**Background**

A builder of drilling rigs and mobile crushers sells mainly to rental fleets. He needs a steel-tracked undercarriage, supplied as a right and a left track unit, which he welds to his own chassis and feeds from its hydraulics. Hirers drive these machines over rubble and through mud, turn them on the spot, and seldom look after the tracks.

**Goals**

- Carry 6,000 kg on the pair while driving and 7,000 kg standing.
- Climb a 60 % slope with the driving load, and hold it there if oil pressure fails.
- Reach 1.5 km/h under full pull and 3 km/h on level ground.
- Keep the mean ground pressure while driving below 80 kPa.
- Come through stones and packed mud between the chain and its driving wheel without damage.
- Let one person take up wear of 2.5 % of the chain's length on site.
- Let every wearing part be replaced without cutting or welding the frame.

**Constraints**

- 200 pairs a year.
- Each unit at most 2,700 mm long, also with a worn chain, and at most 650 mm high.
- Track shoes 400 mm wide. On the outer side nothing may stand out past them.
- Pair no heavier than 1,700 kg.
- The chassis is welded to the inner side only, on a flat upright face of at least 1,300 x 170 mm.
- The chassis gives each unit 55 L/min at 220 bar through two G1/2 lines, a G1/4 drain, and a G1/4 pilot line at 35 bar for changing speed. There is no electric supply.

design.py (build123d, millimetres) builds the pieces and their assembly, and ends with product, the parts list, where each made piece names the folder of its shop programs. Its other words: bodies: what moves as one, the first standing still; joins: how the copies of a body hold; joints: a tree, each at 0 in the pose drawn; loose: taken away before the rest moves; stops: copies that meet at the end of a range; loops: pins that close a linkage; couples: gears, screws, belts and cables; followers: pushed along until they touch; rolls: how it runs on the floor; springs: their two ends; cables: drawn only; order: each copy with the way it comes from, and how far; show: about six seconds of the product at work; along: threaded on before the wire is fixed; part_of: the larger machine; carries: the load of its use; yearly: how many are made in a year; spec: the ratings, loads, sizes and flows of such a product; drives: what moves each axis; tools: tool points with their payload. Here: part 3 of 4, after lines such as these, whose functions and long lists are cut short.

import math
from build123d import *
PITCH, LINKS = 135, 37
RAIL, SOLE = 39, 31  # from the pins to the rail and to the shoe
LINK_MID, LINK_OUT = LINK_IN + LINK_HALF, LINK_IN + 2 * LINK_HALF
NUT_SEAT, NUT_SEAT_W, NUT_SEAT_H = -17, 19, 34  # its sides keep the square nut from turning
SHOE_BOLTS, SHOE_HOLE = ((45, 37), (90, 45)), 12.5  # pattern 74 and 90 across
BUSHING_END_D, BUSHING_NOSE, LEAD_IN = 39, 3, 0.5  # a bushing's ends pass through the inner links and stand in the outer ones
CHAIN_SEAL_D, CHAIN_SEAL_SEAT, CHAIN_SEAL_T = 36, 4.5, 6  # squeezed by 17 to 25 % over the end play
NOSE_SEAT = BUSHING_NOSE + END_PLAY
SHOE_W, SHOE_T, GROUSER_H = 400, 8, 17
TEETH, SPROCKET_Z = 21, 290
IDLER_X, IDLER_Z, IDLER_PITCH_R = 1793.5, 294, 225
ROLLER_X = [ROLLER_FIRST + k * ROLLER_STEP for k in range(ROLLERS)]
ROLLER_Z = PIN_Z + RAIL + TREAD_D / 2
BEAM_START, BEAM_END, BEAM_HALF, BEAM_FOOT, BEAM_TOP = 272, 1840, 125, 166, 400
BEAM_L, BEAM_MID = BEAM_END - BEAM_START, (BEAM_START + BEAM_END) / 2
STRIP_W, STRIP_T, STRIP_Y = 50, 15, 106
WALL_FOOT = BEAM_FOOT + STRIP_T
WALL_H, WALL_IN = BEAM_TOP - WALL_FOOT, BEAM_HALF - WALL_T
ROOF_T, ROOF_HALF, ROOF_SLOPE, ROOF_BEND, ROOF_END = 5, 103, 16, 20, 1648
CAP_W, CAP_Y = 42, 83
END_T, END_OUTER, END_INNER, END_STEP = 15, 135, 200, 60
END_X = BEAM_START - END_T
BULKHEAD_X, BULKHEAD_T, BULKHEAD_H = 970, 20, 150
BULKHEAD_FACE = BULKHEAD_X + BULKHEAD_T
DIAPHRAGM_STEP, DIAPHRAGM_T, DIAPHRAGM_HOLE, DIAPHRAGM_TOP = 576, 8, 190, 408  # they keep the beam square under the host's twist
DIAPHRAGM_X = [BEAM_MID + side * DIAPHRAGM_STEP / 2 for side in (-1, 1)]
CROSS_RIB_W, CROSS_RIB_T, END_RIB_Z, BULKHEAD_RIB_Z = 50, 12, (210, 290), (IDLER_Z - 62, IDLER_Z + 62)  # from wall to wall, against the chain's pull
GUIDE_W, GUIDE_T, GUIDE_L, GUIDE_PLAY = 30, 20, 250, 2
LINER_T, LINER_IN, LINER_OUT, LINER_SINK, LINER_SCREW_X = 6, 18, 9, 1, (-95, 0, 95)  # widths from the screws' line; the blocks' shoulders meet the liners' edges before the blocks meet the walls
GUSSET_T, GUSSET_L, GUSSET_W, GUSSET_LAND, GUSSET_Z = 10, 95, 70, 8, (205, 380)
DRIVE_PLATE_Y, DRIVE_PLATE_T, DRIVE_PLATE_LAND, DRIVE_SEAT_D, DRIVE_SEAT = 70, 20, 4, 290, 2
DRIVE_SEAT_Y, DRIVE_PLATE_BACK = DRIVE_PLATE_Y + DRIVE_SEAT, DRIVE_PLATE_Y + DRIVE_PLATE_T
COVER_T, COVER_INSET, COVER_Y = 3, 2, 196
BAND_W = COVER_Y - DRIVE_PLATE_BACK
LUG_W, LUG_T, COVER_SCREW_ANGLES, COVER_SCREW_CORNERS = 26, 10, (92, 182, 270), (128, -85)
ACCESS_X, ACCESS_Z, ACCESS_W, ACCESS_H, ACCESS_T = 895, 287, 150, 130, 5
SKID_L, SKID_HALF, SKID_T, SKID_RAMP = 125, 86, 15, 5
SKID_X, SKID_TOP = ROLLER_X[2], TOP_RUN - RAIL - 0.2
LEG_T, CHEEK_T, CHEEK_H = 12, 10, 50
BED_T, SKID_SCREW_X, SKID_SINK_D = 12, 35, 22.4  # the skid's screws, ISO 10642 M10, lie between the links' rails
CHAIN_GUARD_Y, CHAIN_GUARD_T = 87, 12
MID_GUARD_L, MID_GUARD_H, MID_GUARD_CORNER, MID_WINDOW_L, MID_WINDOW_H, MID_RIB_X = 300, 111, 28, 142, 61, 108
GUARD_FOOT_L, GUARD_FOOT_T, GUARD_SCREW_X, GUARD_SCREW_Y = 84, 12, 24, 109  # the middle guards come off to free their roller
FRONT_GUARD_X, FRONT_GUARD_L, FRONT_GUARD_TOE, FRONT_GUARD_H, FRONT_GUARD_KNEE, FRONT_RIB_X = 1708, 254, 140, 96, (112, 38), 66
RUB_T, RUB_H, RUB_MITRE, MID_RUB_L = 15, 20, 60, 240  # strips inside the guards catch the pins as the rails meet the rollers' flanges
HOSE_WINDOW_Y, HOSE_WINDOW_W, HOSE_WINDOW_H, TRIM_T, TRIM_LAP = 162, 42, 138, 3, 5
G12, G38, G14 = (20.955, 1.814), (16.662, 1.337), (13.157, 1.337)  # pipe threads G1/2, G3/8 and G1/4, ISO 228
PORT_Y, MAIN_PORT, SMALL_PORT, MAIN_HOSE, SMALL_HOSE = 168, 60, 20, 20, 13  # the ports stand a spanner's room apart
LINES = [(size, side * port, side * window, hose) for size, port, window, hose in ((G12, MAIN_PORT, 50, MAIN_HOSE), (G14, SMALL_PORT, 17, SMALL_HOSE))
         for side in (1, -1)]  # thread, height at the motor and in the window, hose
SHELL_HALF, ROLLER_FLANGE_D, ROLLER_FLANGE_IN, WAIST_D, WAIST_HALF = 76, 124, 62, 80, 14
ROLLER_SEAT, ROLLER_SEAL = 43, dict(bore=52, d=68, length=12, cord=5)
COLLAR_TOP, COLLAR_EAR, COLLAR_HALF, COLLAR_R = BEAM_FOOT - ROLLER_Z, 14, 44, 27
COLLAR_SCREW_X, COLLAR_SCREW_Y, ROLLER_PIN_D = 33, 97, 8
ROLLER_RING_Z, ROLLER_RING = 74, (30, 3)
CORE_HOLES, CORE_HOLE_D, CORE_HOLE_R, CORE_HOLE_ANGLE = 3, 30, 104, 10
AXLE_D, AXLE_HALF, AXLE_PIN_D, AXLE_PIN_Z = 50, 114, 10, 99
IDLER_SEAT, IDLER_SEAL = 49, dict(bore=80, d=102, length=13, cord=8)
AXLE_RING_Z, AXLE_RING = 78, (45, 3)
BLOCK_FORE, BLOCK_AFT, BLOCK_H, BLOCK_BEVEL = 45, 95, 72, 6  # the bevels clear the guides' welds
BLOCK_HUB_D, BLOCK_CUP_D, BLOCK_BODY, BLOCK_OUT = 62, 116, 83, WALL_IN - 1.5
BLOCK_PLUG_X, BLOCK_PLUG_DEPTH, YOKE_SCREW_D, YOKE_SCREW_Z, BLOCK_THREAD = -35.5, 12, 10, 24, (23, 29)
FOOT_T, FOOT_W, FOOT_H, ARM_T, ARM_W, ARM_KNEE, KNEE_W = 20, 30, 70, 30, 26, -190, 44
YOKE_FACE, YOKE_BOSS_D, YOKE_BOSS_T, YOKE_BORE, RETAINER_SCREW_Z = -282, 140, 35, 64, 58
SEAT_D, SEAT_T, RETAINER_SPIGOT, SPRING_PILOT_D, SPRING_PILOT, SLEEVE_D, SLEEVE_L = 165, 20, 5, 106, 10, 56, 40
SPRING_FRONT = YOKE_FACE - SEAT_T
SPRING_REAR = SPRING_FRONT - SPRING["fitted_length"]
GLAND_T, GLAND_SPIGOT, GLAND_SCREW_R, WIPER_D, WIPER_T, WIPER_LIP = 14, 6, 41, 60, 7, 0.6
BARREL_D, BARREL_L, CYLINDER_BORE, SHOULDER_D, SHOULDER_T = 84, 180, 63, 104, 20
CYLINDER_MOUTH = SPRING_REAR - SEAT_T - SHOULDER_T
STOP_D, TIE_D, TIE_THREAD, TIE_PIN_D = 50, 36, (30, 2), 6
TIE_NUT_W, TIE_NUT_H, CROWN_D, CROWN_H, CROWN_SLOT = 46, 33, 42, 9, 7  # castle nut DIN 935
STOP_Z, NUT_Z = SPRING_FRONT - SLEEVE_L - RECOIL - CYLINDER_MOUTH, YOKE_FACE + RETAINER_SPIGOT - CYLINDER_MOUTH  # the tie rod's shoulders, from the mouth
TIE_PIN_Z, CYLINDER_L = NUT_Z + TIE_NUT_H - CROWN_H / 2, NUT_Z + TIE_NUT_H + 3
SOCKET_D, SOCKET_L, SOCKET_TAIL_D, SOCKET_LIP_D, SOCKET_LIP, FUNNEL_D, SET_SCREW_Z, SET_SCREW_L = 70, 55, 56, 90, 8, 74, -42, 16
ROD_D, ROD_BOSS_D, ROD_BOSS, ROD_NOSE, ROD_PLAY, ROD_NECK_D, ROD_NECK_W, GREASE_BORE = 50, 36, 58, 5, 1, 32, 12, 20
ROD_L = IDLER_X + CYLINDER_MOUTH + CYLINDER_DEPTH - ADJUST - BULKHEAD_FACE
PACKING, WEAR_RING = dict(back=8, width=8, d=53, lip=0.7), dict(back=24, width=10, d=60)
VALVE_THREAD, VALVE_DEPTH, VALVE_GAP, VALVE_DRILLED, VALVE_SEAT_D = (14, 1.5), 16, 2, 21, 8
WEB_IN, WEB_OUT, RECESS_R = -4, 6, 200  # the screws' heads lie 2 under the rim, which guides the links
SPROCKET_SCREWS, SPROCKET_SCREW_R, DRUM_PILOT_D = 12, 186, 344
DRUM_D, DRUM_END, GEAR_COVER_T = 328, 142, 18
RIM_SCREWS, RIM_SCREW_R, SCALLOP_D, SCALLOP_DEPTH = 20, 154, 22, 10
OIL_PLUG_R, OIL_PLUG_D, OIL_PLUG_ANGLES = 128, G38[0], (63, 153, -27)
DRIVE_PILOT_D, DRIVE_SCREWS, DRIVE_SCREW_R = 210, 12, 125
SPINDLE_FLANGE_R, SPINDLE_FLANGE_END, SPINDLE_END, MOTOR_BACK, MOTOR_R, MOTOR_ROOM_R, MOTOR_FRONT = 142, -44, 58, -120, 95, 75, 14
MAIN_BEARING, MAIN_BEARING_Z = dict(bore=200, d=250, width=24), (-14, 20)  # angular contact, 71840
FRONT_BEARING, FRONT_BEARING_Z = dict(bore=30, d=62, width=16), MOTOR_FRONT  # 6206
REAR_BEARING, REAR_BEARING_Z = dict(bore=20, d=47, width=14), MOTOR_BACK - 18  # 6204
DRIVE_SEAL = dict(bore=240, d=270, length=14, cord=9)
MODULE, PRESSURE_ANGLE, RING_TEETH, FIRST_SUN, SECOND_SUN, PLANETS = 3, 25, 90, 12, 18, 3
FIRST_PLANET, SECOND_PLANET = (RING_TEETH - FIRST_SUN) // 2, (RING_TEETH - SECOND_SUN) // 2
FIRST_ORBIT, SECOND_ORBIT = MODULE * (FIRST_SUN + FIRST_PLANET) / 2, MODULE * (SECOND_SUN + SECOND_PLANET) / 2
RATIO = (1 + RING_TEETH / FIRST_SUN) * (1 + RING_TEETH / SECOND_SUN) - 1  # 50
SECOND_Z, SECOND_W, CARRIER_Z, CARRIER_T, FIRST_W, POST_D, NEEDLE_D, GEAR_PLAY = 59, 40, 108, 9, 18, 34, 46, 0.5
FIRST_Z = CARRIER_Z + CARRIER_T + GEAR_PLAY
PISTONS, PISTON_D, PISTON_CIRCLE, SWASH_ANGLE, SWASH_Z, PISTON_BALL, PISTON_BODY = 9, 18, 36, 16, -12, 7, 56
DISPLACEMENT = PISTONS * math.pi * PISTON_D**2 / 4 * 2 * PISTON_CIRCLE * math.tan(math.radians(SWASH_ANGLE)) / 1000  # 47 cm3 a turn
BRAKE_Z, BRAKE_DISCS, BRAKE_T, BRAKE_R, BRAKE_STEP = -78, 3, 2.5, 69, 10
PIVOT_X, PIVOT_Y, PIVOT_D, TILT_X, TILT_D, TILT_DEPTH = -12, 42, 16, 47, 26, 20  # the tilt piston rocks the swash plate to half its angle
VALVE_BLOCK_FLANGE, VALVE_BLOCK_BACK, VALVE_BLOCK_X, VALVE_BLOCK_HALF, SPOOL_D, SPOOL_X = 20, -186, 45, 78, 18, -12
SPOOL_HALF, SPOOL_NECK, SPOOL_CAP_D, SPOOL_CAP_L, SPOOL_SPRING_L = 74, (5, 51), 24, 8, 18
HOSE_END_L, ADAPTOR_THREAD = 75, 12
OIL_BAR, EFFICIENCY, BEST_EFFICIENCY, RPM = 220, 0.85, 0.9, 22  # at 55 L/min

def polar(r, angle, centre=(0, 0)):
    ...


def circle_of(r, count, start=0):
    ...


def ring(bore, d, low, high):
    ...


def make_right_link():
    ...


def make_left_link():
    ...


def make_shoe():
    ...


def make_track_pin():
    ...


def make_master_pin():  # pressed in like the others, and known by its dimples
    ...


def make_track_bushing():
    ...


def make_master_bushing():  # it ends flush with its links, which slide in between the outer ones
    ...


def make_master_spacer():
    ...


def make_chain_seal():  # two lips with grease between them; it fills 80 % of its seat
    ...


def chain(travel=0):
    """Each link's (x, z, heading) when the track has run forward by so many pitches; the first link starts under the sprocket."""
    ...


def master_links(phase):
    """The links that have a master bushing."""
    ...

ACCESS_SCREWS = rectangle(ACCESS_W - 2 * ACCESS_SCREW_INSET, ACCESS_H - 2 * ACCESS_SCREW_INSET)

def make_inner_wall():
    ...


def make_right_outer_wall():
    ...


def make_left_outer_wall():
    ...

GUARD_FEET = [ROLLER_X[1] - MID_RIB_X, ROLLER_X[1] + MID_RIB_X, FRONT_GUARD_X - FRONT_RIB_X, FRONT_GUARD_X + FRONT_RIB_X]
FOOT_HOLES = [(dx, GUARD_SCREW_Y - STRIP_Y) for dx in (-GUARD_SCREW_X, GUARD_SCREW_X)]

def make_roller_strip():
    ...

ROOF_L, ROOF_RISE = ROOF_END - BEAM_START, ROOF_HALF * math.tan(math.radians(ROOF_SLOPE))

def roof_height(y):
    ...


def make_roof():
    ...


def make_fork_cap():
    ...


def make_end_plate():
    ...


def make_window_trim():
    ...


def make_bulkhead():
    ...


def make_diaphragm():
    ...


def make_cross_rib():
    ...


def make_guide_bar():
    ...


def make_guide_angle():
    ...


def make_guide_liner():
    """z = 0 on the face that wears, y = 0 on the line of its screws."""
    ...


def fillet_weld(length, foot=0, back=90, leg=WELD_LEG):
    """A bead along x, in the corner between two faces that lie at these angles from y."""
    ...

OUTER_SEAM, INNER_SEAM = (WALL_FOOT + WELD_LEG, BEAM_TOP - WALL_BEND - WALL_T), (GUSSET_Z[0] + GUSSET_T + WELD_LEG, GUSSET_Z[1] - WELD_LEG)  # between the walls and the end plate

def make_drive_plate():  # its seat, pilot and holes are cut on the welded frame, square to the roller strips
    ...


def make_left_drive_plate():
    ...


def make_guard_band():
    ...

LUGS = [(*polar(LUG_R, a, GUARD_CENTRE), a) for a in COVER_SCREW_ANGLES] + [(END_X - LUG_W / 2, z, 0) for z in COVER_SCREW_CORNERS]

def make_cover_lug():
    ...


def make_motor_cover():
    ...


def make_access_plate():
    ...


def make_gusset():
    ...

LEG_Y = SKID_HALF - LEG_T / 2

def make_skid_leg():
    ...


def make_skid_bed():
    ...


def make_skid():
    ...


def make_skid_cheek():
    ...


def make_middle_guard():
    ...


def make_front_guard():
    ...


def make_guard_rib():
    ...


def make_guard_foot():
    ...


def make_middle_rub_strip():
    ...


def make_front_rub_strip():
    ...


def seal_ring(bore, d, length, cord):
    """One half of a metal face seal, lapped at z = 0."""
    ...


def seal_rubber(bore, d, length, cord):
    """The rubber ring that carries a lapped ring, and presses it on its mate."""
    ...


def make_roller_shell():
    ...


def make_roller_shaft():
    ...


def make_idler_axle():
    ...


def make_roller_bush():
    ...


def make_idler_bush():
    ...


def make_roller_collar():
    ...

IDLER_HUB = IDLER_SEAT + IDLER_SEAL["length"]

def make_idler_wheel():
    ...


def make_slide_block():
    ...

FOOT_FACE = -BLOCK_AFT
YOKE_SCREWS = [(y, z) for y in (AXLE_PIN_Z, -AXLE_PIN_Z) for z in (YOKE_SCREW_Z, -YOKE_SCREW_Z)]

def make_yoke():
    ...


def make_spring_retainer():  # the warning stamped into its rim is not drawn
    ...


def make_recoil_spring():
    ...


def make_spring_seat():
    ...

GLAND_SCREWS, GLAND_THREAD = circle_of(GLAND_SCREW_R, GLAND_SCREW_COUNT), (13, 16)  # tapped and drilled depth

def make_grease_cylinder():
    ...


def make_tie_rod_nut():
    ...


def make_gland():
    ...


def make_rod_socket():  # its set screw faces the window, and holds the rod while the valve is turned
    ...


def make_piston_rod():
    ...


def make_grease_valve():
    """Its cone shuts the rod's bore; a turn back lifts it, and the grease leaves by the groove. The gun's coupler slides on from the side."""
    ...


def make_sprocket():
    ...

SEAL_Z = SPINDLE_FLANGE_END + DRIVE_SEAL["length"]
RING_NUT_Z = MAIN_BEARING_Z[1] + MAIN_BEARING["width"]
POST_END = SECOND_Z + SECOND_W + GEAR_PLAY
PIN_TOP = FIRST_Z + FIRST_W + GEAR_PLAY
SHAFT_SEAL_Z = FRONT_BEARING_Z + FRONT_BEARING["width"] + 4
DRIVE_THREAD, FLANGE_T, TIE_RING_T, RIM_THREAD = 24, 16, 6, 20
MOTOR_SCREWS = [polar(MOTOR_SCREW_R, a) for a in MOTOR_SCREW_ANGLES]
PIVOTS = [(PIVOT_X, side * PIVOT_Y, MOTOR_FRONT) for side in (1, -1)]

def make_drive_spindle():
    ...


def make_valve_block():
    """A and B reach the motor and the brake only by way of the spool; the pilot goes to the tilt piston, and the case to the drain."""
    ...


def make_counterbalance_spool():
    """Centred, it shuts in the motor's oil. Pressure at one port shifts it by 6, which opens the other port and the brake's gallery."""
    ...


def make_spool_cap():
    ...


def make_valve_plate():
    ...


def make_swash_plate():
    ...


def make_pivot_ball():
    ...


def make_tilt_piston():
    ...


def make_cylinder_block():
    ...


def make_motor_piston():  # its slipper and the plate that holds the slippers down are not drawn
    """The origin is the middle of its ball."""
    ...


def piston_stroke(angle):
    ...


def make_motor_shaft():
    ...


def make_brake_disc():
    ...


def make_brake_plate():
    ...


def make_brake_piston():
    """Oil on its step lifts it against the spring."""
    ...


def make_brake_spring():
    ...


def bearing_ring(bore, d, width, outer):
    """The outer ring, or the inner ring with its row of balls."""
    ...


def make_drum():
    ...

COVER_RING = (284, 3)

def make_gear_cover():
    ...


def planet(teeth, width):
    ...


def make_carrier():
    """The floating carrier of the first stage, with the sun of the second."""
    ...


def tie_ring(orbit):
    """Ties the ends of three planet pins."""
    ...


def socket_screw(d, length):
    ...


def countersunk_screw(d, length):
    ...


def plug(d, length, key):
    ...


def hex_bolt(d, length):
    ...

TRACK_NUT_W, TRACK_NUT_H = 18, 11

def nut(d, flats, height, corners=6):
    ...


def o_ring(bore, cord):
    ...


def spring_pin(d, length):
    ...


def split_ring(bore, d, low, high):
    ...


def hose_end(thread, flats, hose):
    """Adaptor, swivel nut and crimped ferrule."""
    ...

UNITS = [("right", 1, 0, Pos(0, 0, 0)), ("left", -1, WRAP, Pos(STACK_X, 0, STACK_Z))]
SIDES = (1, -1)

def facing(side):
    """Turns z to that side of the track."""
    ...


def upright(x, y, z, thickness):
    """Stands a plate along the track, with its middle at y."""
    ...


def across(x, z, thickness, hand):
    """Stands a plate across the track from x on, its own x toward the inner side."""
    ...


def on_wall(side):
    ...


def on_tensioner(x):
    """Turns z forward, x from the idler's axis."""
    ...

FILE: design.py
def unit_places(hand, phase):
    """Where the copies of each piece lie in one unit."""
    links = [Pos(x, 0, z) * Rot(0, -heading, 0) for x, z, heading in chain(phase)]
    pins, masters = [link * Pos(PITCH, 0, 0) for link in links], master_links(phase)
    bolts = [link * Pos(x, side * y, 0) for link in links for side in SIDES for x, y in SHOE_BOLTS]
    rollers = [Pos(x, 0, ROLLER_Z) for x in ROLLER_X]
    roller_ends = [roller * Rot(0, 0, 90 + 90 * side) * facing(-1) for roller in rollers for side in SIDES]
    idler = Pos(IDLER_X, 0, IDLER_Z)
    idler_ends = [idler * facing(side) for side in SIDES]
    drive = Pos(0, 0, SPROCKET_Z) * facing(-hand)
    access = Pos(ACCESS_X, -hand * BEAM_HALF, ACCESS_Z) * facing(-hand)
    rod = Plane((BULKHEAD_FACE, 0, IDLER_Z), (0, -hand, 0), (1, 0, 0)).location
    mirrored = lambda x, y, z, sides=SIDES: [Pos(x, side * y, z) * Rot(0, 0, 90 - 90 * side) for side in sides]  # y toward that side
    end_seam = lambda side, heights: [Plane((BEAM_START, side * BEAM_HALF, sum(heights) / 2), (0, 0, -side), (1, 0, 0)).location]
    rub_y = CHAIN_GUARD_Y - CHAIN_GUARD_T / 2 - RUB_T / 2
    drive_plate = upright(0, hand * (DRIVE_PLATE_Y + DRIVE_PLATE_T / 2), SPROCKET_Z, DRIVE_PLATE_T)
    ribs = lambda spots: [Pos(0, side * (CHAIN_GUARD_Y + CHAIN_GUARD_T / 2), 0) * across(x - GUSSET_T / 2, BEAM_FOOT, GUSSET_T, side) for side in SIDES for x in spots]
    feet = [(Pos(x, side * STRIP_Y, BEAM_FOOT - GUARD_FOOT_T / 2), side) for side in SIDES for x in GUARD_FEET]
    at = lambda z: drive * Pos(0, 0, z)
    seal_pair = lambda ends, z: [end * Pos(0, 0, z) * Rot(flip, 0, 0) for end in ends for flip in (180, 0)]  # the turning ring, then the fixed one
    ports = lambda size: [Pos(VALVE_BLOCK_X, hand * PORT_Y, SPROCKET_Z + z) * Rot(0, 90, 0) for thread, z, _, _ in LINES if thread == size]
    spool_ends = [drive * Pos(SPOOL_X, 0, -PORT_Y) * facing(side) for side in SIDES]
    liners = [place * Rot(0, flip, 0) for z, flip in ((IDLER_Z - BLOCK_H / 2 - 0.1, 0), (IDLER_Z + BLOCK_H / 2 + GUIDE_PLAY, 180))
              for place in mirrored(BEAM_END - GUIDE_L / 2, WALL_IN - GUIDE_W / 2, z)]  # the lower two, then the upper two
    return {
        "Inner wall": [on_wall(hand)],
        "Right outer wall": [on_wall(-1)] if hand > 0 else [],
        "Left outer wall": [on_wall(1)] if hand < 0 else [],
        "Roller strip": [Pos(BEAM_MID, side * STRIP_Y, BEAM_FOOT + STRIP_T / 2) * Rot(90 - 90 * side, 0, 0) for side in SIDES],
        "Guide bar": mirrored(BEAM_END - GUIDE_L / 2, WALL_IN - GUIDE_W / 2, IDLER_Z - BLOCK_H / 2 - 0.1 - LINER_T - GUIDE_T / 2),
        "Guide angle": mirrored(BEAM_END - GUIDE_L / 2, WALL_IN - GUIDE_W, IDLER_Z + BLOCK_H / 2 + GUIDE_PLAY + LINER_T),
        "Guide liner": liners,
        "Liner screw": [liner * Pos(x, 0, -LINER_SINK) for liner in liners for x in LINER_SCREW_X],
        "Bulkhead": [across(BULKHEAD_X, IDLER_Z, BULKHEAD_T, 1)],
        "Rod socket": [rod],
        "Diaphragm": [across(x - DIAPHRAGM_T / 2, 0, DIAPHRAGM_T, 1) for x in DIAPHRAGM_X],
        "Cross rib": [Pos(x + CROSS_RIB_W / 2, 0, z) for x, heights in ((BEAM_START, END_RIB_Z), (BULKHEAD_FACE, BULKHEAD_RIB_Z)) for z in heights],
        "End plate": [across(END_X, 0, END_T, hand)],
        "Roof": [Pos(BEAM_START, 0, BEAM_TOP)],
        "Fork cap": [Pos((ROOF_END + BEAM_END) / 2, side * CAP_Y, BEAM_TOP) for side in SIDES],
        "Drive plate": [drive_plate] if hand > 0 else [],
        "Left drive plate": [drive_plate] if hand < 0 else [],
        "Guard band": [upright(0, hand * (COVER_Y - BAND_W / 2), SPROCKET_Z, BAND_W)],
        "Cover lug": [upright(x, hand * (COVER_Y - LUG_T / 2), SPROCKET_Z + z, 0) * Rot(0, 0, a) for x, z, a in LUGS],
        "Gusset": [Pos(BEAM_START, hand * BEAM_HALF, z + GUSSET_T * (hand < 0)) * Rot(90 - 90 * hand, 0, 0) for z in GUSSET_Z],
        "Skid leg": mirrored(SKID_X, LEG_Y, roof_height(LEG_Y)),
        "Skid bed": [Pos(SKID_X, 0, SKID_TOP - SKID_T - BED_T)],
        "Skid": [Pos(SKID_X, 0, SKID_TOP - SKID_T)],
        "Skid screw": [Pos(SKID_X + x, 0, SKID_TOP) for x in (SKID_SCREW_X, -SKID_SCREW_X)],
        "Skid cheek": [upright(SKID_X, side * (SKID_HALF - CHEEK_T / 2), SKID_TOP + CHEEK_H / 2, CHEEK_T) for side in SIDES],
        "Middle guard": [upright(ROLLER_X[1], side * CHAIN_GUARD_Y, BEAM_FOOT, CHAIN_GUARD_T) for side in SIDES],
        "Front guard": [upright(FRONT_GUARD_X, side * CHAIN_GUARD_Y, BEAM_FOOT, CHAIN_GUARD_T) for side in SIDES],
        "Guard rib": ribs(GUARD_FEET),
        "Middle rub strip": mirrored(ROLLER_X[1], rub_y, BEAM_FOOT - MID_GUARD_H + RUB_H / 2),
        "Front rub strip": mirrored(FRONT_GUARD_X, rub_y, BEAM_FOOT - FRONT_GUARD_H + RUB_H / 2),
        "Strip weld": mirrored(BEAM_MID, BEAM_HALF, WALL_FOOT),
        "Roof weld": mirrored(BEAM_START + ROOF_L / 2, ROOF_HALF, BEAM_TOP),
        "Leg weld": mirrored(SKID_X, SKID_HALF, roof_height(SKID_HALF)),
        "Outer end weld": end_seam(-hand, OUTER_SEAM),
        "Inner end weld": end_seam(hand, INNER_SEAM),
        "Gusset weld": [place * Rot(0, flip, 0) for z, flip in ((GUSSET_Z[0] + GUSSET_T, 0), (GUSSET_Z[1], 180)) for place in mirrored(BEAM_START + GUSSET_L / 2, BEAM_HALF, z, [hand])],
        "Guard foot": [foot * Rot(0, 0, 90 - 90 * side) for foot, side in feet],
        "Guard screw": [foot * Pos(x, side * y, -GUARD_FOOT_T / 2) * Rot(180, 0, 0) for foot, side in feet for x, y in FOOT_HOLES],
        "Motor cover": [upright(0, hand * (COVER_Y + COVER_T / 2), SPROCKET_Z, COVER_T)],
        "Cover bolt": [Pos(x, hand * (COVER_Y + COVER_T), SPROCKET_Z + z) * facing(hand) for x, z, _ in LUGS],
        "Access plate": [access],
        "Access screw": [access * Pos(x, y, ACCESS_T) for x, y in ACCESS_SCREWS],
        "Window trim": [across(END_X, SPROCKET_Z, END_T, hand) * Pos(HOSE_WINDOW_Y, 0, END_T / 2)],
        "Main hose end": ports(G12),
        "Pilot hose end": ports(G14),
        "Roller shell": [roller * facing(-1) * Rot(0, 0, 90) for roller in rollers],
        "Roller plug": [roller * Pos(0, 0, WAIST_D / 2 - 1) for roller in rollers],
        "Roller shaft": [roller * facing(-1) for roller in rollers],
        "Roller bush": [end * Pos(0, 0, ROLLER_SEAT) for end in roller_ends],
        "Roller seal ring": seal_pair(roller_ends, ROLLER_SEAT + ROLLER_SEAL["length"]),
        "Roller seal rubber": seal_pair(roller_ends, ROLLER_SEAT + ROLLER_SEAL["length"]),
        "Roller O-ring": [end * Pos(0, 0, ROLLER_RING_Z) for end in roller_ends],
        "Roller collar": roller_ends,
        "Roller pin": [end * Pos(0, -2, COLLAR_SCREW_Y) * Rot(90, 0, 0) for end in roller_ends],
        "Roller screw": [end * Pos(x, -COLLAR_EAR, COLLAR_SCREW_Y) * Rot(90, 0, 0) for end in roller_ends for x in (COLLAR_SCREW_X, -COLLAR_SCREW_X)],
        "Idler wheel": [idler * facing(-hand) * Rot(0, 0, -CORE_HOLE_ANGLE * (hand < 0))],
        "Idler axle": [idler * facing(-1)],
        "Idler bush": [end * Pos(0, 0, IDLER_SEAT) for end in idler_ends],
        "Idler seal ring": seal_pair(idler_ends, IDLER_HUB),
        "Idler seal rubber": seal_pair(idler_ends, IDLER_HUB),
        "Idler O-ring": [end * Pos(0, 0, AXLE_RING_Z) for end in idler_ends],
        "Slide block": idler_ends,
        "Axle pin": [end * Pos(0, 0, AXLE_PIN_Z) * Rot(90, 0, 0) for end in idler_ends],
        "Idler plug": [end * Pos(BLOCK_PLUG_X, 0, BLOCK_OUT - 0.5) for end in idler_ends],
        "Yoke": [idler],
        "Yoke screw": [idler * Pos(FOOT_FACE - FOOT_T, y, z) * Rot(0, -90, 0) for y, z in YOKE_SCREWS],
        "Spring retainer": [on_tensioner(SPRING_FRONT)],
        "Retainer screw": [on_tensioner(YOKE_FACE + YOKE_BOSS_T) * Pos(0, z) for z in (RETAINER_SCREW_Z, -RETAINER_SCREW_Z)],
        "Recoil spring": [on_tensioner(SPRING_REAR)],
        "Spring seat": [on_tensioner(SPRING_REAR - SEAT_T)],
        "Grease cylinder": [on_tensioner(CYLINDER_MOUTH)],
        "Tie rod nut": [on_tensioner(CYLINDER_MOUTH + NUT_Z)],
        "Tie rod pin": [on_tensioner(CYLINDER_MOUTH + TIE_PIN_Z) * Rot(0, 90, 0)],
        "Gland": [on_tensioner(CYLINDER_MOUTH)],
        "Gland screw": [on_tensioner(CYLINDER_MOUTH - GLAND_T) * Pos(x, y) * Rot(180, 0, 0) for x, y in GLAND_SCREWS],
        "Wiper": [on_tensioner(CYLINDER_MOUTH - GLAND_T)],
        "Piston rod": [rod],
        "Piston packing": [rod * Pos(0, 0, ROD_L - PACKING["back"])],
        "Wear ring": [rod * Pos(0, 0, ROD_L - WEAR_RING["back"])],
        "Rod set screw": [rod * Pos(ROD_NECK_D / 2 + SET_SCREW_L, 0, SET_SCREW_Z) * Rot(0, 90, 0)],
        "Grease valve": [rod * Pos(0, 0, -ROD_BOSS - VALVE_GAP) * Rot(0, 180, 0)],
        "Sprocket": [drive * Rot(0, 0, -90 * hand)],
        "Sprocket screw": [at(WEB_OUT) * Pos(x, y) for x, y in circle_of(SPROCKET_SCREW_R, SPROCKET_SCREWS)],
        "Drive screw": [at(-DRIVE_PLATE_BACK) * Pos(x, y) * Rot(180, 0, 0) for x, y in circle_of(DRIVE_SCREW_R, DRIVE_SCREWS)],
        "Drive spindle": [drive],
        "Valve block": [drive],
        "Valve block screw": [at(MOTOR_BACK - VALVE_BLOCK_FLANGE) * Pos(x, y) * Rot(180, 0, 0) for x, y in MOTOR_SCREWS],
        "Counterbalance spool": spool_ends[:1],
        "Spool spring": [end * Pos(0, 0, SPOOL_HALF) for end in spool_ends],
        "Spool cap": [end * Pos(0, 0, VALVE_BLOCK_HALF) for end in spool_ends],
        "Valve plate": [drive],
        "Swash plate": [drive],
        "Pivot ball": [drive * Pos(*pivot) for pivot in PIVOTS],
        "Tilt piston": [drive * Pos(TILT_X, 0, MOTOR_FRONT)],
        "Cylinder block": [drive],
        "Motor piston": [at(SWASH_Z - (PISTON_BALL + 0.02) / math.cos(math.radians(SWASH_ANGLE)) + piston_stroke(a)) * Pos(*polar(PISTON_CIRCLE, a)) for a in range(0, 360, 360 // PISTONS)],
        "Motor shaft": [drive],
        "Shaft seal": [at(SHAFT_SEAL_Z)],
        "Front bearing inner": [at(FRONT_BEARING_Z)],
        "Front bearing outer": [at(FRONT_BEARING_Z)],
        "Rear bearing inner": [at(REAR_BEARING_Z)],
        "Rear bearing outer": [at(REAR_BEARING_Z)],
        "Brake disc": [at(BRAKE_Z + (2 * k + 1) * BRAKE_T) for k in range(BRAKE_DISCS)],
        "Brake plate": [at(BRAKE_Z + 2 * k * BRAKE_T) for k in range(BRAKE_DISCS + 1)],
        "Brake piston": [drive],
        "Brake spring": [drive],
        "Main bearing inner": [at(z) for z in MAIN_BEARING_Z],
        "Main bearing outer": [at(z) for z in MAIN_BEARING_Z],
        "Bearing nut": [at(RING_NUT_Z)],
        "Drum seal ring": [at(SEAL_Z)],
        "Spindle seal ring": [at(SEAL_Z) * Rot(180, 0, 0)],
        "Drum seal rubber": [at(SEAL_Z)],
        "Spindle seal rubber": [at(SEAL_Z) * Rot(180, 0, 0)],
        "Drum": [drive],
        "Second planet": [at(SECOND_Z) * Rot(0, 0, a) * Pos(SECOND_ORBIT, 0) for a in range(0, 360, 360 // PLANETS)],
        "Second needle bearing": [at(SECOND_Z) * Pos(x, y) for x, y in circle_of(SECOND_ORBIT, PLANETS)],
        "First planet": [at(FIRST_Z) * Rot(0, 0, a) * Pos(FIRST_ORBIT, 0) for a in range(0, 360, 360 // PLANETS)],
        "First needle bearing": [at(FIRST_Z) * Pos(x, y) for x, y in circle_of(FIRST_ORBIT, PLANETS)],
        "Carrier": [drive],
        "Post ring": [at(POST_END)],
        "Carrier ring": [at(PIN_TOP)],
        "Gear cover": [drive],
        "Cover O-ring": [at(DRUM_END + 1.2)],
        "Rim screw": [at(DRUM_END + GEAR_COVER_T - SCALLOP_DEPTH) * Pos(x, y) for x, y in circle_of(RIM_SCREW_R, RIM_SCREWS)],
        "Gear oil plug": [at(DRUM_END + GEAR_COVER_T - 1) * Pos(*polar(OIL_PLUG_R, a)) for a in OIL_PLUG_ANGLES],
        "Left link": links,
        "Right link": links,
        "Shoe": links,
        "Track bushing": [link * facing(1) for k, link in enumerate(links) if k not in masters],
        "Master bushing": [links[k] * facing(1) for k in masters],
        "Track pin": [pin * facing(1) for k, pin in enumerate(pins) if (k + 1) % LINKS not in masters],
        "Master pin": [pins[k - 1] * facing(1) for k in masters],
        "Master spacer": [pins[k - 1] * facing(side) * Pos(0, 0, LINK_MID) for k in masters for side in SIDES],
        "Chain seal": [pin * facing(side) * Pos(0, 0, LINK_MID + (BUSHING_NOSE + NOSE_SEAT + CHAIN_SEAL_SEAT) / 2) for pin in pins for side in SIDES],
        "Shoe bolt": [bolt * Pos(0, 0, -SOLE - SHOE_T) * Rot(180, 0, 0) for bolt in bolts],
        "Shoe nut": [bolt * Pos(0, 0, NUT_SEAT) for bolt in bolts],
    }


PLACES = [unit_places(hand, phase) for _, hand, phase, _ in UNITS]


def placed(name, piece):
    """All copies of a piece, those of the right unit first."""
    return [unit * place * piece for (*_, unit), places in zip(UNITS, PLACES) for place in places[name]]


if __name__ == "__main__":
    assembly = Compound(children=[
        *placed("Inner wall", make_inner_wall()),  # Inner wall
        *placed("Right outer wall", make_right_outer_wall()),  # Right outer wall
        *placed("Left outer wall", make_left_outer_wall()),  # Left outer wall
        *placed("Roller strip", make_roller_strip()),  # Roller strip
        *placed("Guide bar", make_guide_bar()),  # Guide bar
        *placed("Guide angle", make_guide_angle()),  # Guide angle
        *placed("Guide liner", make_guide_liner()),  # Guide liner
        *placed("Liner screw", countersunk_screw(6, 12)),  # Liner screw
        *placed("Bulkhead", make_bulkhead()),  # Bulkhead
        *placed("Rod socket", make_rod_socket()),  # Rod socket
        *placed("Diaphragm", make_diaphragm()),  # Diaphragm
        *placed("Cross rib", make_cross_rib()),  # Cross rib
        *placed("End plate", make_end_plate()),  # End plate
        *placed("Roof", make_roof()),  # Roof
        *placed("Fork cap", make_fork_cap()),  # Fork cap
        *placed("Drive plate", make_drive_plate()),  # Drive plate
        *placed("Left drive plate", make_left_drive_plate()),  # Left drive plate
        *placed("Guard band", make_guard_band()),  # Guard band
        *placed("Cover lug", make_cover_lug()),  # Cover lug
        *placed("Gusset", make_gusset()),  # Gusset
        *placed("Skid leg", make_skid_leg()),  # Skid leg
        *placed("Skid bed", make_skid_bed()),  # Skid bed
        *placed("Skid screw", countersunk_screw(10, 30)),  # Skid screw
        *placed("Skid", make_skid()),  # Skid
        *placed("Skid cheek", make_skid_cheek()),  # Skid cheek
        *placed("Middle guard", make_middle_guard()),  # Middle guard
        *placed("Front guard", make_front_guard()),  # Front guard
        *placed("Guard rib", make_guard_rib()),  # Guard rib
        *placed("Middle rub strip", make_middle_rub_strip()),  # Middle rub strip
        *placed("Front rub strip", make_front_rub_strip()),  # Front rub strip
        *placed("Strip weld", fillet_weld(BEAM_L)),  # Strip weld
        *placed("Roof weld", fillet_weld(ROOF_L, back=90 - ROOF_SLOPE, leg=ROOF_T)),  # Roof weld
        *placed("Leg weld", fillet_weld(SKID_L, foot=-ROOF_SLOPE, leg=ROOF_T)),  # Leg weld
        *placed("Outer end weld", fillet_weld(OUTER_SEAM[1] - OUTER_SEAM[0])),  # Outer end weld
        *placed("Inner end weld", fillet_weld(INNER_SEAM[1] - INNER_SEAM[0])),  # Inner end weld
        *placed("Gusset weld", fillet_weld(GUSSET_L)),  # Gusset weld
        *placed("Guard foot", make_guard_foot()),  # Guard foot
        *placed("Guard screw", socket_screw(12, 25)),  # Guard screw
        *placed("Motor cover", make_motor_cover()),  # Motor cover
        *placed("Cover bolt", hex_bolt(8, 12)),  # Cover bolt
        *placed("Access plate", make_access_plate()),  # Access plate
        *placed("Access screw", countersunk_screw(6, 12)),  # Access screw
        *placed("Window trim", make_window_trim()),  # Window trim
        *placed("Main hose end", hose_end(G12, 27, MAIN_HOSE)),  # Main hose end
        *placed("Pilot hose end", hose_end(G14, 19, SMALL_HOSE)),  # Pilot hose end
        *placed("Roller shell", make_roller_shell()),  # Roller shell
        *placed("Roller plug", plug(10, 8, 5)),  # Roller plug
        *placed("Roller shaft", make_roller_shaft()),  # Roller shaft
        *placed("Roller bush", make_roller_bush()),  # Roller bush
        *placed("Roller seal ring", seal_ring(**ROLLER_SEAL)),  # Roller seal ring
        *placed("Roller seal rubber", seal_rubber(**ROLLER_SEAL)),  # Roller seal rubber
        *placed("Roller O-ring", o_ring(*ROLLER_RING)),  # Roller O-ring
        *placed("Roller collar", make_roller_collar()),  # Roller collar
        *placed("Roller pin", spring_pin(ROLLER_PIN_D, 45)),  # Roller pin
        *placed("Roller screw", socket_screw(12, 50)),  # Roller screw
        *placed("Idler wheel", make_idler_wheel()),  # Idler wheel
        *placed("Idler axle", make_idler_axle()),  # Idler axle
        *placed("Idler bush", make_idler_bush()),  # Idler bush
        *placed("Idler seal ring", seal_ring(**IDLER_SEAL)),  # Idler seal ring
        *placed("Idler seal rubber", seal_rubber(**IDLER_SEAL)),  # Idler seal rubber
        *placed("Idler O-ring", o_ring(*AXLE_RING)),  # Idler O-ring
        *placed("Slide block", make_slide_block()),  # Slide block
        *placed("Axle pin", spring_pin(AXLE_PIN_D, 70)),  # Axle pin
        *placed("Idler plug", plug(8, 8, 4)),  # Idler plug
        *placed("Yoke", make_yoke()),  # Yoke
        *placed("Yoke screw", socket_screw(YOKE_SCREW_D, 40)),  # Yoke screw
        *placed("Spring retainer", make_spring_retainer()),  # Spring retainer
        *placed("Retainer screw", socket_screw(10, 50)),  # Retainer screw
        *placed("Recoil spring", make_recoil_spring()),  # Recoil spring
        *placed("Spring seat", make_spring_seat()),  # Spring seat
        *placed("Grease cylinder", make_grease_cylinder()),  # Grease cylinder
        *placed("Tie rod nut", make_tie_rod_nut()),  # Tie rod nut
        *placed("Tie rod pin", spring_pin(TIE_PIN_D, 45)),  # Tie rod pin
        *placed("Gland", make_gland()),  # Gland
        *placed("Gland screw", socket_screw(8, 25)),  # Gland screw
        *placed("Wiper", ring(ROD_D - 2 * WIPER_LIP, WIPER_D, 0, WIPER_T)),  # Wiper
        *placed("Piston rod", make_piston_rod()),  # Piston rod
        *placed("Piston packing", ring(PACKING["d"], CYLINDER_BORE + 2 * PACKING["lip"], 0.5 - PACKING["width"], -0.5)),  # Piston packing
        *placed("Wear ring", split_ring(WEAR_RING["d"], CYLINDER_BORE - 0.04, 0.1 - WEAR_RING["width"], -0.1)),  # Wear ring
        *placed("Rod set screw", plug(10, SET_SCREW_L, 5)),  # Rod set screw
        *placed("Grease valve", make_grease_valve()),  # Grease valve
        *placed("Sprocket", make_sprocket()),  # Sprocket
        *placed("Sprocket screw", socket_screw(12, 25)),  # Sprocket screw
        *placed("Drive screw", socket_screw(16, 40)),  # Drive screw
        *placed("Drive spindle", make_drive_spindle()),  # Drive spindle
        *placed("Valve block", make_valve_block()),  # Valve block
        *placed("Valve block screw", socket_screw(10, 40)),  # Valve block screw
        *placed("Counterbalance spool", make_counterbalance_spool()),  # Counterbalance spool
        *placed("Spool spring", ring(SPOOL_D - 7, SPOOL_D - 2, 0, SPOOL_SPRING_L)),  # Spool spring
        *placed("Spool cap", make_spool_cap()),  # Spool cap
        *placed("Valve plate", make_valve_plate()),  # Valve plate
        *placed("Swash plate", make_swash_plate()),  # Swash plate
        *placed("Pivot ball", make_pivot_ball()),  # Pivot ball
        *placed("Tilt piston", make_tilt_piston()),  # Tilt piston
        *placed("Cylinder block", make_cylinder_block()),  # Cylinder block
        *placed("Motor piston", make_motor_piston()),  # Motor piston
        *placed("Motor shaft", make_motor_shaft()),  # Motor shaft
        *placed("Shaft seal", ring(FRONT_BEARING["bore"] + 0.05, 48, 0, 8)),  # Shaft seal
        *placed("Front bearing inner", bearing_ring(**FRONT_BEARING, outer=False)),  # Front bearing inner
        *placed("Front bearing outer", bearing_ring(**FRONT_BEARING, outer=True)),  # Front bearing outer
        *placed("Rear bearing inner", bearing_ring(**REAR_BEARING, outer=False)),  # Rear bearing inner
        *placed("Rear bearing outer", bearing_ring(**REAR_BEARING, outer=True)),  # Rear bearing outer
        *placed("Brake disc", make_brake_disc()),  # Brake disc
        *placed("Brake plate", make_brake_plate()),  # Brake plate
        *placed("Brake piston", make_brake_piston()),  # Brake piston
        *placed("Brake spring", make_brake_spring()),  # Brake spring
        *placed("Main bearing inner", bearing_ring(**MAIN_BEARING, outer=False)),  # Main bearing inner
        *placed("Main bearing outer", bearing_ring(**MAIN_BEARING, outer=True)),  # Main bearing outer
        *placed("Bearing nut", ring(MAIN_BEARING["bore"], MAIN_BEARING["bore"] + 16, 0, SPINDLE_END - RING_NUT_Z - 1)),  # Bearing nut
        *placed("Drum seal ring", seal_ring(**DRIVE_SEAL)),  # Drum seal ring
        *placed("Spindle seal ring", seal_ring(**DRIVE_SEAL)),  # Spindle seal ring
        *placed("Drum seal rubber", seal_rubber(**DRIVE_SEAL)),  # Drum seal rubber
        *placed("Spindle seal rubber", seal_rubber(**DRIVE_SEAL)),  # Spindle seal rubber
        *placed("Drum", make_drum()),  # Drum
        *placed("Second planet", planet(SECOND_PLANET, SECOND_W)),  # Second planet
        *placed("Second needle bearing", ring(POST_D, NEEDLE_D, 0, SECOND_W)),  # Second needle bearing
        *placed("First planet", planet(FIRST_PLANET, FIRST_W)),  # First planet
        *placed("First needle bearing", ring(POST_D, NEEDLE_D, 0, FIRST_W)),  # First needle bearing
        *placed("Carrier", make_carrier()),  # Carrier
        *placed("Post ring", tie_ring(SECOND_ORBIT)),  # Post ring
        *placed("Carrier ring", tie_ring(FIRST_ORBIT)),  # Carrier ring
        *placed("Gear cover", make_gear_cover()),  # Gear cover
        *placed("Cover O-ring", o_ring(*COVER_RING)),  # Cover O-ring
        *placed("Rim screw", socket_screw(10, 25)),  # Rim screw
        *placed("Gear oil plug", plug(OIL_PLUG_D, 10, 8)),  # Gear oil plug
        *placed("Left link", make_left_link()),  # Left link
        *placed("Right link", make_right_link()),  # Right link
        *placed("Shoe", make_shoe()),  # Shoe
        *placed("Track bushing", make_track_bushing()),  # Track bushing
        *placed("Master bushing", make_master_bushing()),  # Master bushing
        *placed("Track pin", make_track_pin()),  # Track pin
        *placed("Master pin", make_master_pin()),  # Master pin
        *placed("Master spacer", make_master_spacer()),  # Master spacer
        *placed("Chain seal", make_chain_seal()),  # Chain seal
        *placed("Shoe bolt", hex_bolt(12, 35)),  # Shoe bolt
        *placed("Shoe nut", nut(12, TRACK_NUT_W, TRACK_NUT_H, 4)),  # Shoe nut
    ])

# ================================================================ the product
X, Y, Z = Vector(1, 0, 0), Vector(0, 1, 0), Vector(0, 0, 1)
PAINT, CHAIN_PAINT, SHOE_PAINT = "#262a33 paint", "#2a2c33 paint", "#3f4147 paint"
S355, C45, CRMO = "structural steel S355", "steel C45", "alloy steel 42CrMo4"
MADE = {
    **{name: (S355, PAINT) for name in ("Inner wall", "Right outer wall", "Left outer wall", "Roller strip", "Guide bar", "Guide angle", "Bulkhead", "Rod socket", "Diaphragm", "Cross rib", "End plate", "Roof",
                                        "Fork cap", "Drive plate", "Left drive plate", "Guard band", "Cover lug", "Gusset", "Skid leg", "Skid bed", "Skid cheek", "Middle guard", "Guard rib", "Middle rub strip",
                                        "Guard foot", "Front guard", "Front rub strip", "Motor cover", "Access plate")},
    **{name: ("cast steel", PAINT) for name in ("Roller collar", "Slide block", "Yoke")},
    **{name: (C45, PAINT) for name in ("Spring retainer", "Spring seat", "Grease cylinder", "Gland")},
    **{name: (C45, "blackened steel") for name in ("Track pin", "Master pin")},
    **{name: (CRMO, "blackened steel") for name in ("Roller shaft", "Idler axle")},
    **{name: (CRMO, PAINT) for name in ("Roller shell", "Idler wheel")},  # their blanks come normalised, quenched and tempered to 280 HB
    **{name: (CRMO, CHAIN_PAINT) for name in ("Left link", "Right link")},
    **{name: ("phosphor bronze", "bronze") for name in ("Roller bush", "Idler bush")},
    "Sprocket": (CRMO, PAINT),
    **{name: ("wear steel 450 HB", PAINT) for name in ("Skid", "Guide liner")},
    "Recoil spring": ("spring steel", PAINT),
    "Piston rod": (C45, "chrome"),
    **{name: ("case-hardening steel 16MnCr5", "blackened steel") for name in ("Track bushing", "Master bushing", "Master spacer")},
}
DRIVE = f"hydraulic travel drive: axial piston motor {DISPLACEMENT:.0f} cm3 at {OIL_BAR} bar with parking brake, planetary gearbox {RATIO:.0f}:1"
DRIVE_PARTS = {
    **{name: PAINT for name in ("Drive spindle", "Valve block", "Spool cap", "Drum", "Gear cover", "Rim screw", "Gear oil plug")},
    **{name: "steel" for name in ("Counterbalance spool", "Swash plate", "Cylinder block", "Motor piston", "Motor shaft", "Front bearing inner", "Front bearing outer", "Rear bearing inner", "Rear bearing outer",
                                  "Brake plate", "Brake piston", "Brake spring", "Main bearing inner", "Main bearing outer", "Bearing nut", "Drum seal ring", "Spindle seal ring", "Second planet", "Second needle bearing",
                                  "First planet", "First needle bearing", "Carrier", "Carrier ring", "Post ring", "Valve block screw", "Spool spring", "Pivot ball", "Tilt piston")},
    "Valve plate": "bronze", "Brake disc": "bronze", **dict.fromkeys(("Shaft seal", "Cover O-ring", "Drum seal rubber", "Spindle seal rubber"), "black rubber"),
}
BEADS = ("Strip weld", "Roof weld", "Leg weld", "Outer end weld", "Inner end weld", "Gusset weld")


def thread(male, size, start, end):
    return {"male": male, "d": size[0], "pitch": size[1], "from": list(start), "to": list(end)}


def bought(name, finish="blackened steel", material="steel", *threads):
    return {"bought": name, "finish": finish, "material": material, **({"threads": list(threads)} if threads else {})}


def screwed_in(name, size, length, finish="zinc steel"):
    return bought(name, finish, "steel", thread(True, size, (0, 0, 0), (0, 0, -length)))


PIECES = {
    **{name: {"folder": name.lower().replace(" ", "_"), "material": material, "finish": finish} for name, (material, finish) in MADE.items()},
    **{name: bought(DRIVE, finish, {"bronze": "bronze", "black rubber": "rubber NBR"}.get(finish, "steel")) for name, finish in DRIVE_PARTS.items()},
    **{name: bought(f"MAG wire ISO 14341 G3Si1, laid as the {name.lower()}", PAINT) for name in BEADS},
    "Shoe": bought("triple-grouser track shoe 400 wide for 135 pitch, of rolled section 152x8x17 in 25MnB, 42 HRC, its clamped faces bare", SHOE_PAINT),
    # Socket screws and shoe bolts are of class 12.9, the others 8.8 or better; all go in with thread locker.
    "Cover bolt": {"bought": "ISO4017 M8x12", "finish": PAINT},
    "Access screw": {"bought": "ISO10642 M6x12", "finish": PAINT},
    "Liner screw": {"bought": "ISO10642 M6x12", "finish": PAINT},
    "Skid screw": {"bought": "ISO10642 M10x30", "finish": PAINT},
    "Rod set screw": {"bought": "ISO4026 M10x16"},
    "Roller screw": {"bought": "ISO4762 M12x50", "finish": PAINT},
    "Guard screw": {"bought": "ISO4762 M12x25", "finish": PAINT},
    "Yoke screw": {"bought": "ISO4762 M10x40"},
    "Retainer screw": {"bought": "ISO4762 M10x50"},
    "Gland screw": {"bought": "ISO4762 M8x25"},
    "Sprocket screw": {"bought": "ISO4762 M12x25", "finish": PAINT},
    "Drive screw": {"bought": "ISO4762 M16x40"},
    "Shoe bolt": {"bought": "ISO4017 M12x35", "finish": SHOE_PAINT},
    "Shoe nut": bought("square track nut M12, class 12", CHAIN_PAINT, "steel", thread(False, (12, 1.75), (0, 0, 0), (0, 0, TRACK_NUT_H))),
    "Tie rod nut": bought("castle nut DIN 935 M30x2, class 10", "zinc steel", "steel", thread(False, TIE_THREAD, (0, 0, 0), (0, 0, TIE_NUT_H))),
    "Roller plug": screwed_in("taper plug DIN 906 M10x1", (10, 1), 8),
    "Idler plug": screwed_in("taper plug DIN 906 M8x1", (8, 1), 8),
    "Grease valve": screwed_in("track adjuster grease valve M14x1.5 with cone seat, bleed groove and button-head nipple", VALVE_THREAD, VALVE_DEPTH),
    "Main hose end": screwed_in("flat-face hydraulic hose end with adaptor G1/2, 350 bar", G12, ADAPTOR_THREAD),
    "Pilot hose end": screwed_in("flat-face hydraulic hose end with adaptor G1/4, 350 bar", G14, ADAPTOR_THREAD),
    "Roller pin": bought("spring pin ISO 8752 8x45"),
    "Axle pin": bought("spring pin ISO 8752 10x70"),
    "Tie rod pin": bought("spring pin ISO 8752 6x45"),
    "Window trim": bought("edge protector for 15 mm plate", "black rubber", "rubber EPDM"),
    "Roller seal ring": bought("metal face seal 52x68x24 for conical seats", "steel", "cast iron"),
    "Idler seal ring": bought("metal face seal 80x102x26 for conical seats", "steel", "cast iron"),
    "Roller seal rubber": bought("metal face seal 52x68x24 for conical seats", "black rubber", "rubber NBR"),
    "Idler seal rubber": bought("metal face seal 80x102x26 for conical seats", "black rubber", "rubber NBR"),
    "Roller O-ring": bought("ORING 30x3", "black rubber", "rubber NBR"),
    "Idler O-ring": bought("ORING 45x3", "black rubber", "rubber NBR"),
    "Piston packing": bought("U-cup piston seal 63x53x7, polyurethane, 400 bar", "#1f5fa8 plastic", "TPU"),
    "Wiper": bought("metal-cased wiper 50x60x7, polyurethane", "#1f5fa8 plastic", "TPU"),
    "Wear ring": {**bought("split wear ring 63x60x10", "white plastic", "PTFE"), "flexible": True},
    "Chain seal": bought("track joint lip seal 29x36x6, polyurethane", "#c8a020 plastic", "TPU"),
}


def tapped_at(size, spots, start, end):
    return [thread(False, size, (x, y, start), (x, y, end)) for x, y in spots]


NUT_THREAD, CAP_THREAD = (MAIN_BEARING["bore"], 3), (SPOOL_CAP_D, 1.5)
DRIVE_THREADS = {
    "Drum": tapped_at((12, 1.75), circle_of(SPROCKET_SCREW_R, SPROCKET_SCREWS), WEB_IN, WEB_IN - FLANGE_T) + tapped_at((10, 1.5), circle_of(RIM_SCREW_R, RIM_SCREWS), DRUM_END, DRUM_END - RIM_THREAD),
    "Drive spindle": tapped_at((16, 2), circle_of(DRIVE_SCREW_R, DRIVE_SCREWS), -DRIVE_SEAT_Y, DRIVE_THREAD - DRIVE_SEAT_Y)
    + tapped_at((10, 1.5), MOTOR_SCREWS, MOTOR_BACK, MOTOR_BACK + DRIVE_THREAD) + [thread(True, NUT_THREAD, (0, 0, SPINDLE_END), (0, 0, RING_NUT_Z))],
    "Valve block": [thread(False, size, (VALVE_BLOCK_X, y, -PORT_Y), (VALVE_BLOCK_X - ADAPTOR_THREAD - 3, y, -PORT_Y)) for size, y, _, _ in LINES]
    + [thread(False, CAP_THREAD, (SPOOL_X, side * VALVE_BLOCK_HALF, -PORT_Y), (SPOOL_X, side * (VALVE_BLOCK_HALF - SPOOL_CAP_L), -PORT_Y)) for side in SIDES],
    "Gear cover": tapped_at(G38, [polar(OIL_PLUG_R, a) for a in OIL_PLUG_ANGLES], DRUM_END + GEAR_COVER_T, DRUM_END + 4),
    "Bearing nut": tapped_at(NUT_THREAD, [(0, 0)], 0, SPINDLE_END - RING_NUT_Z - 1),
    **{name: [thread(True, size, (0, 0, 0), (0, 0, -length))] for name, size, length in (("Rim screw", (10, 1.5), 25), ("Valve block screw", (10, 1.5), 40), ("Gear oil plug", G38, 10), ("Spool cap", CAP_THREAD, SPOOL_CAP_L))},
}
for name, threads in DRIVE_THREADS.items():
    PIECES[name]["threads"] = threads
for name in ("Drive spindle", "Valve block", "Gear cover", "Drum"):
    PIECES[name]["material"] = "ductile iron"
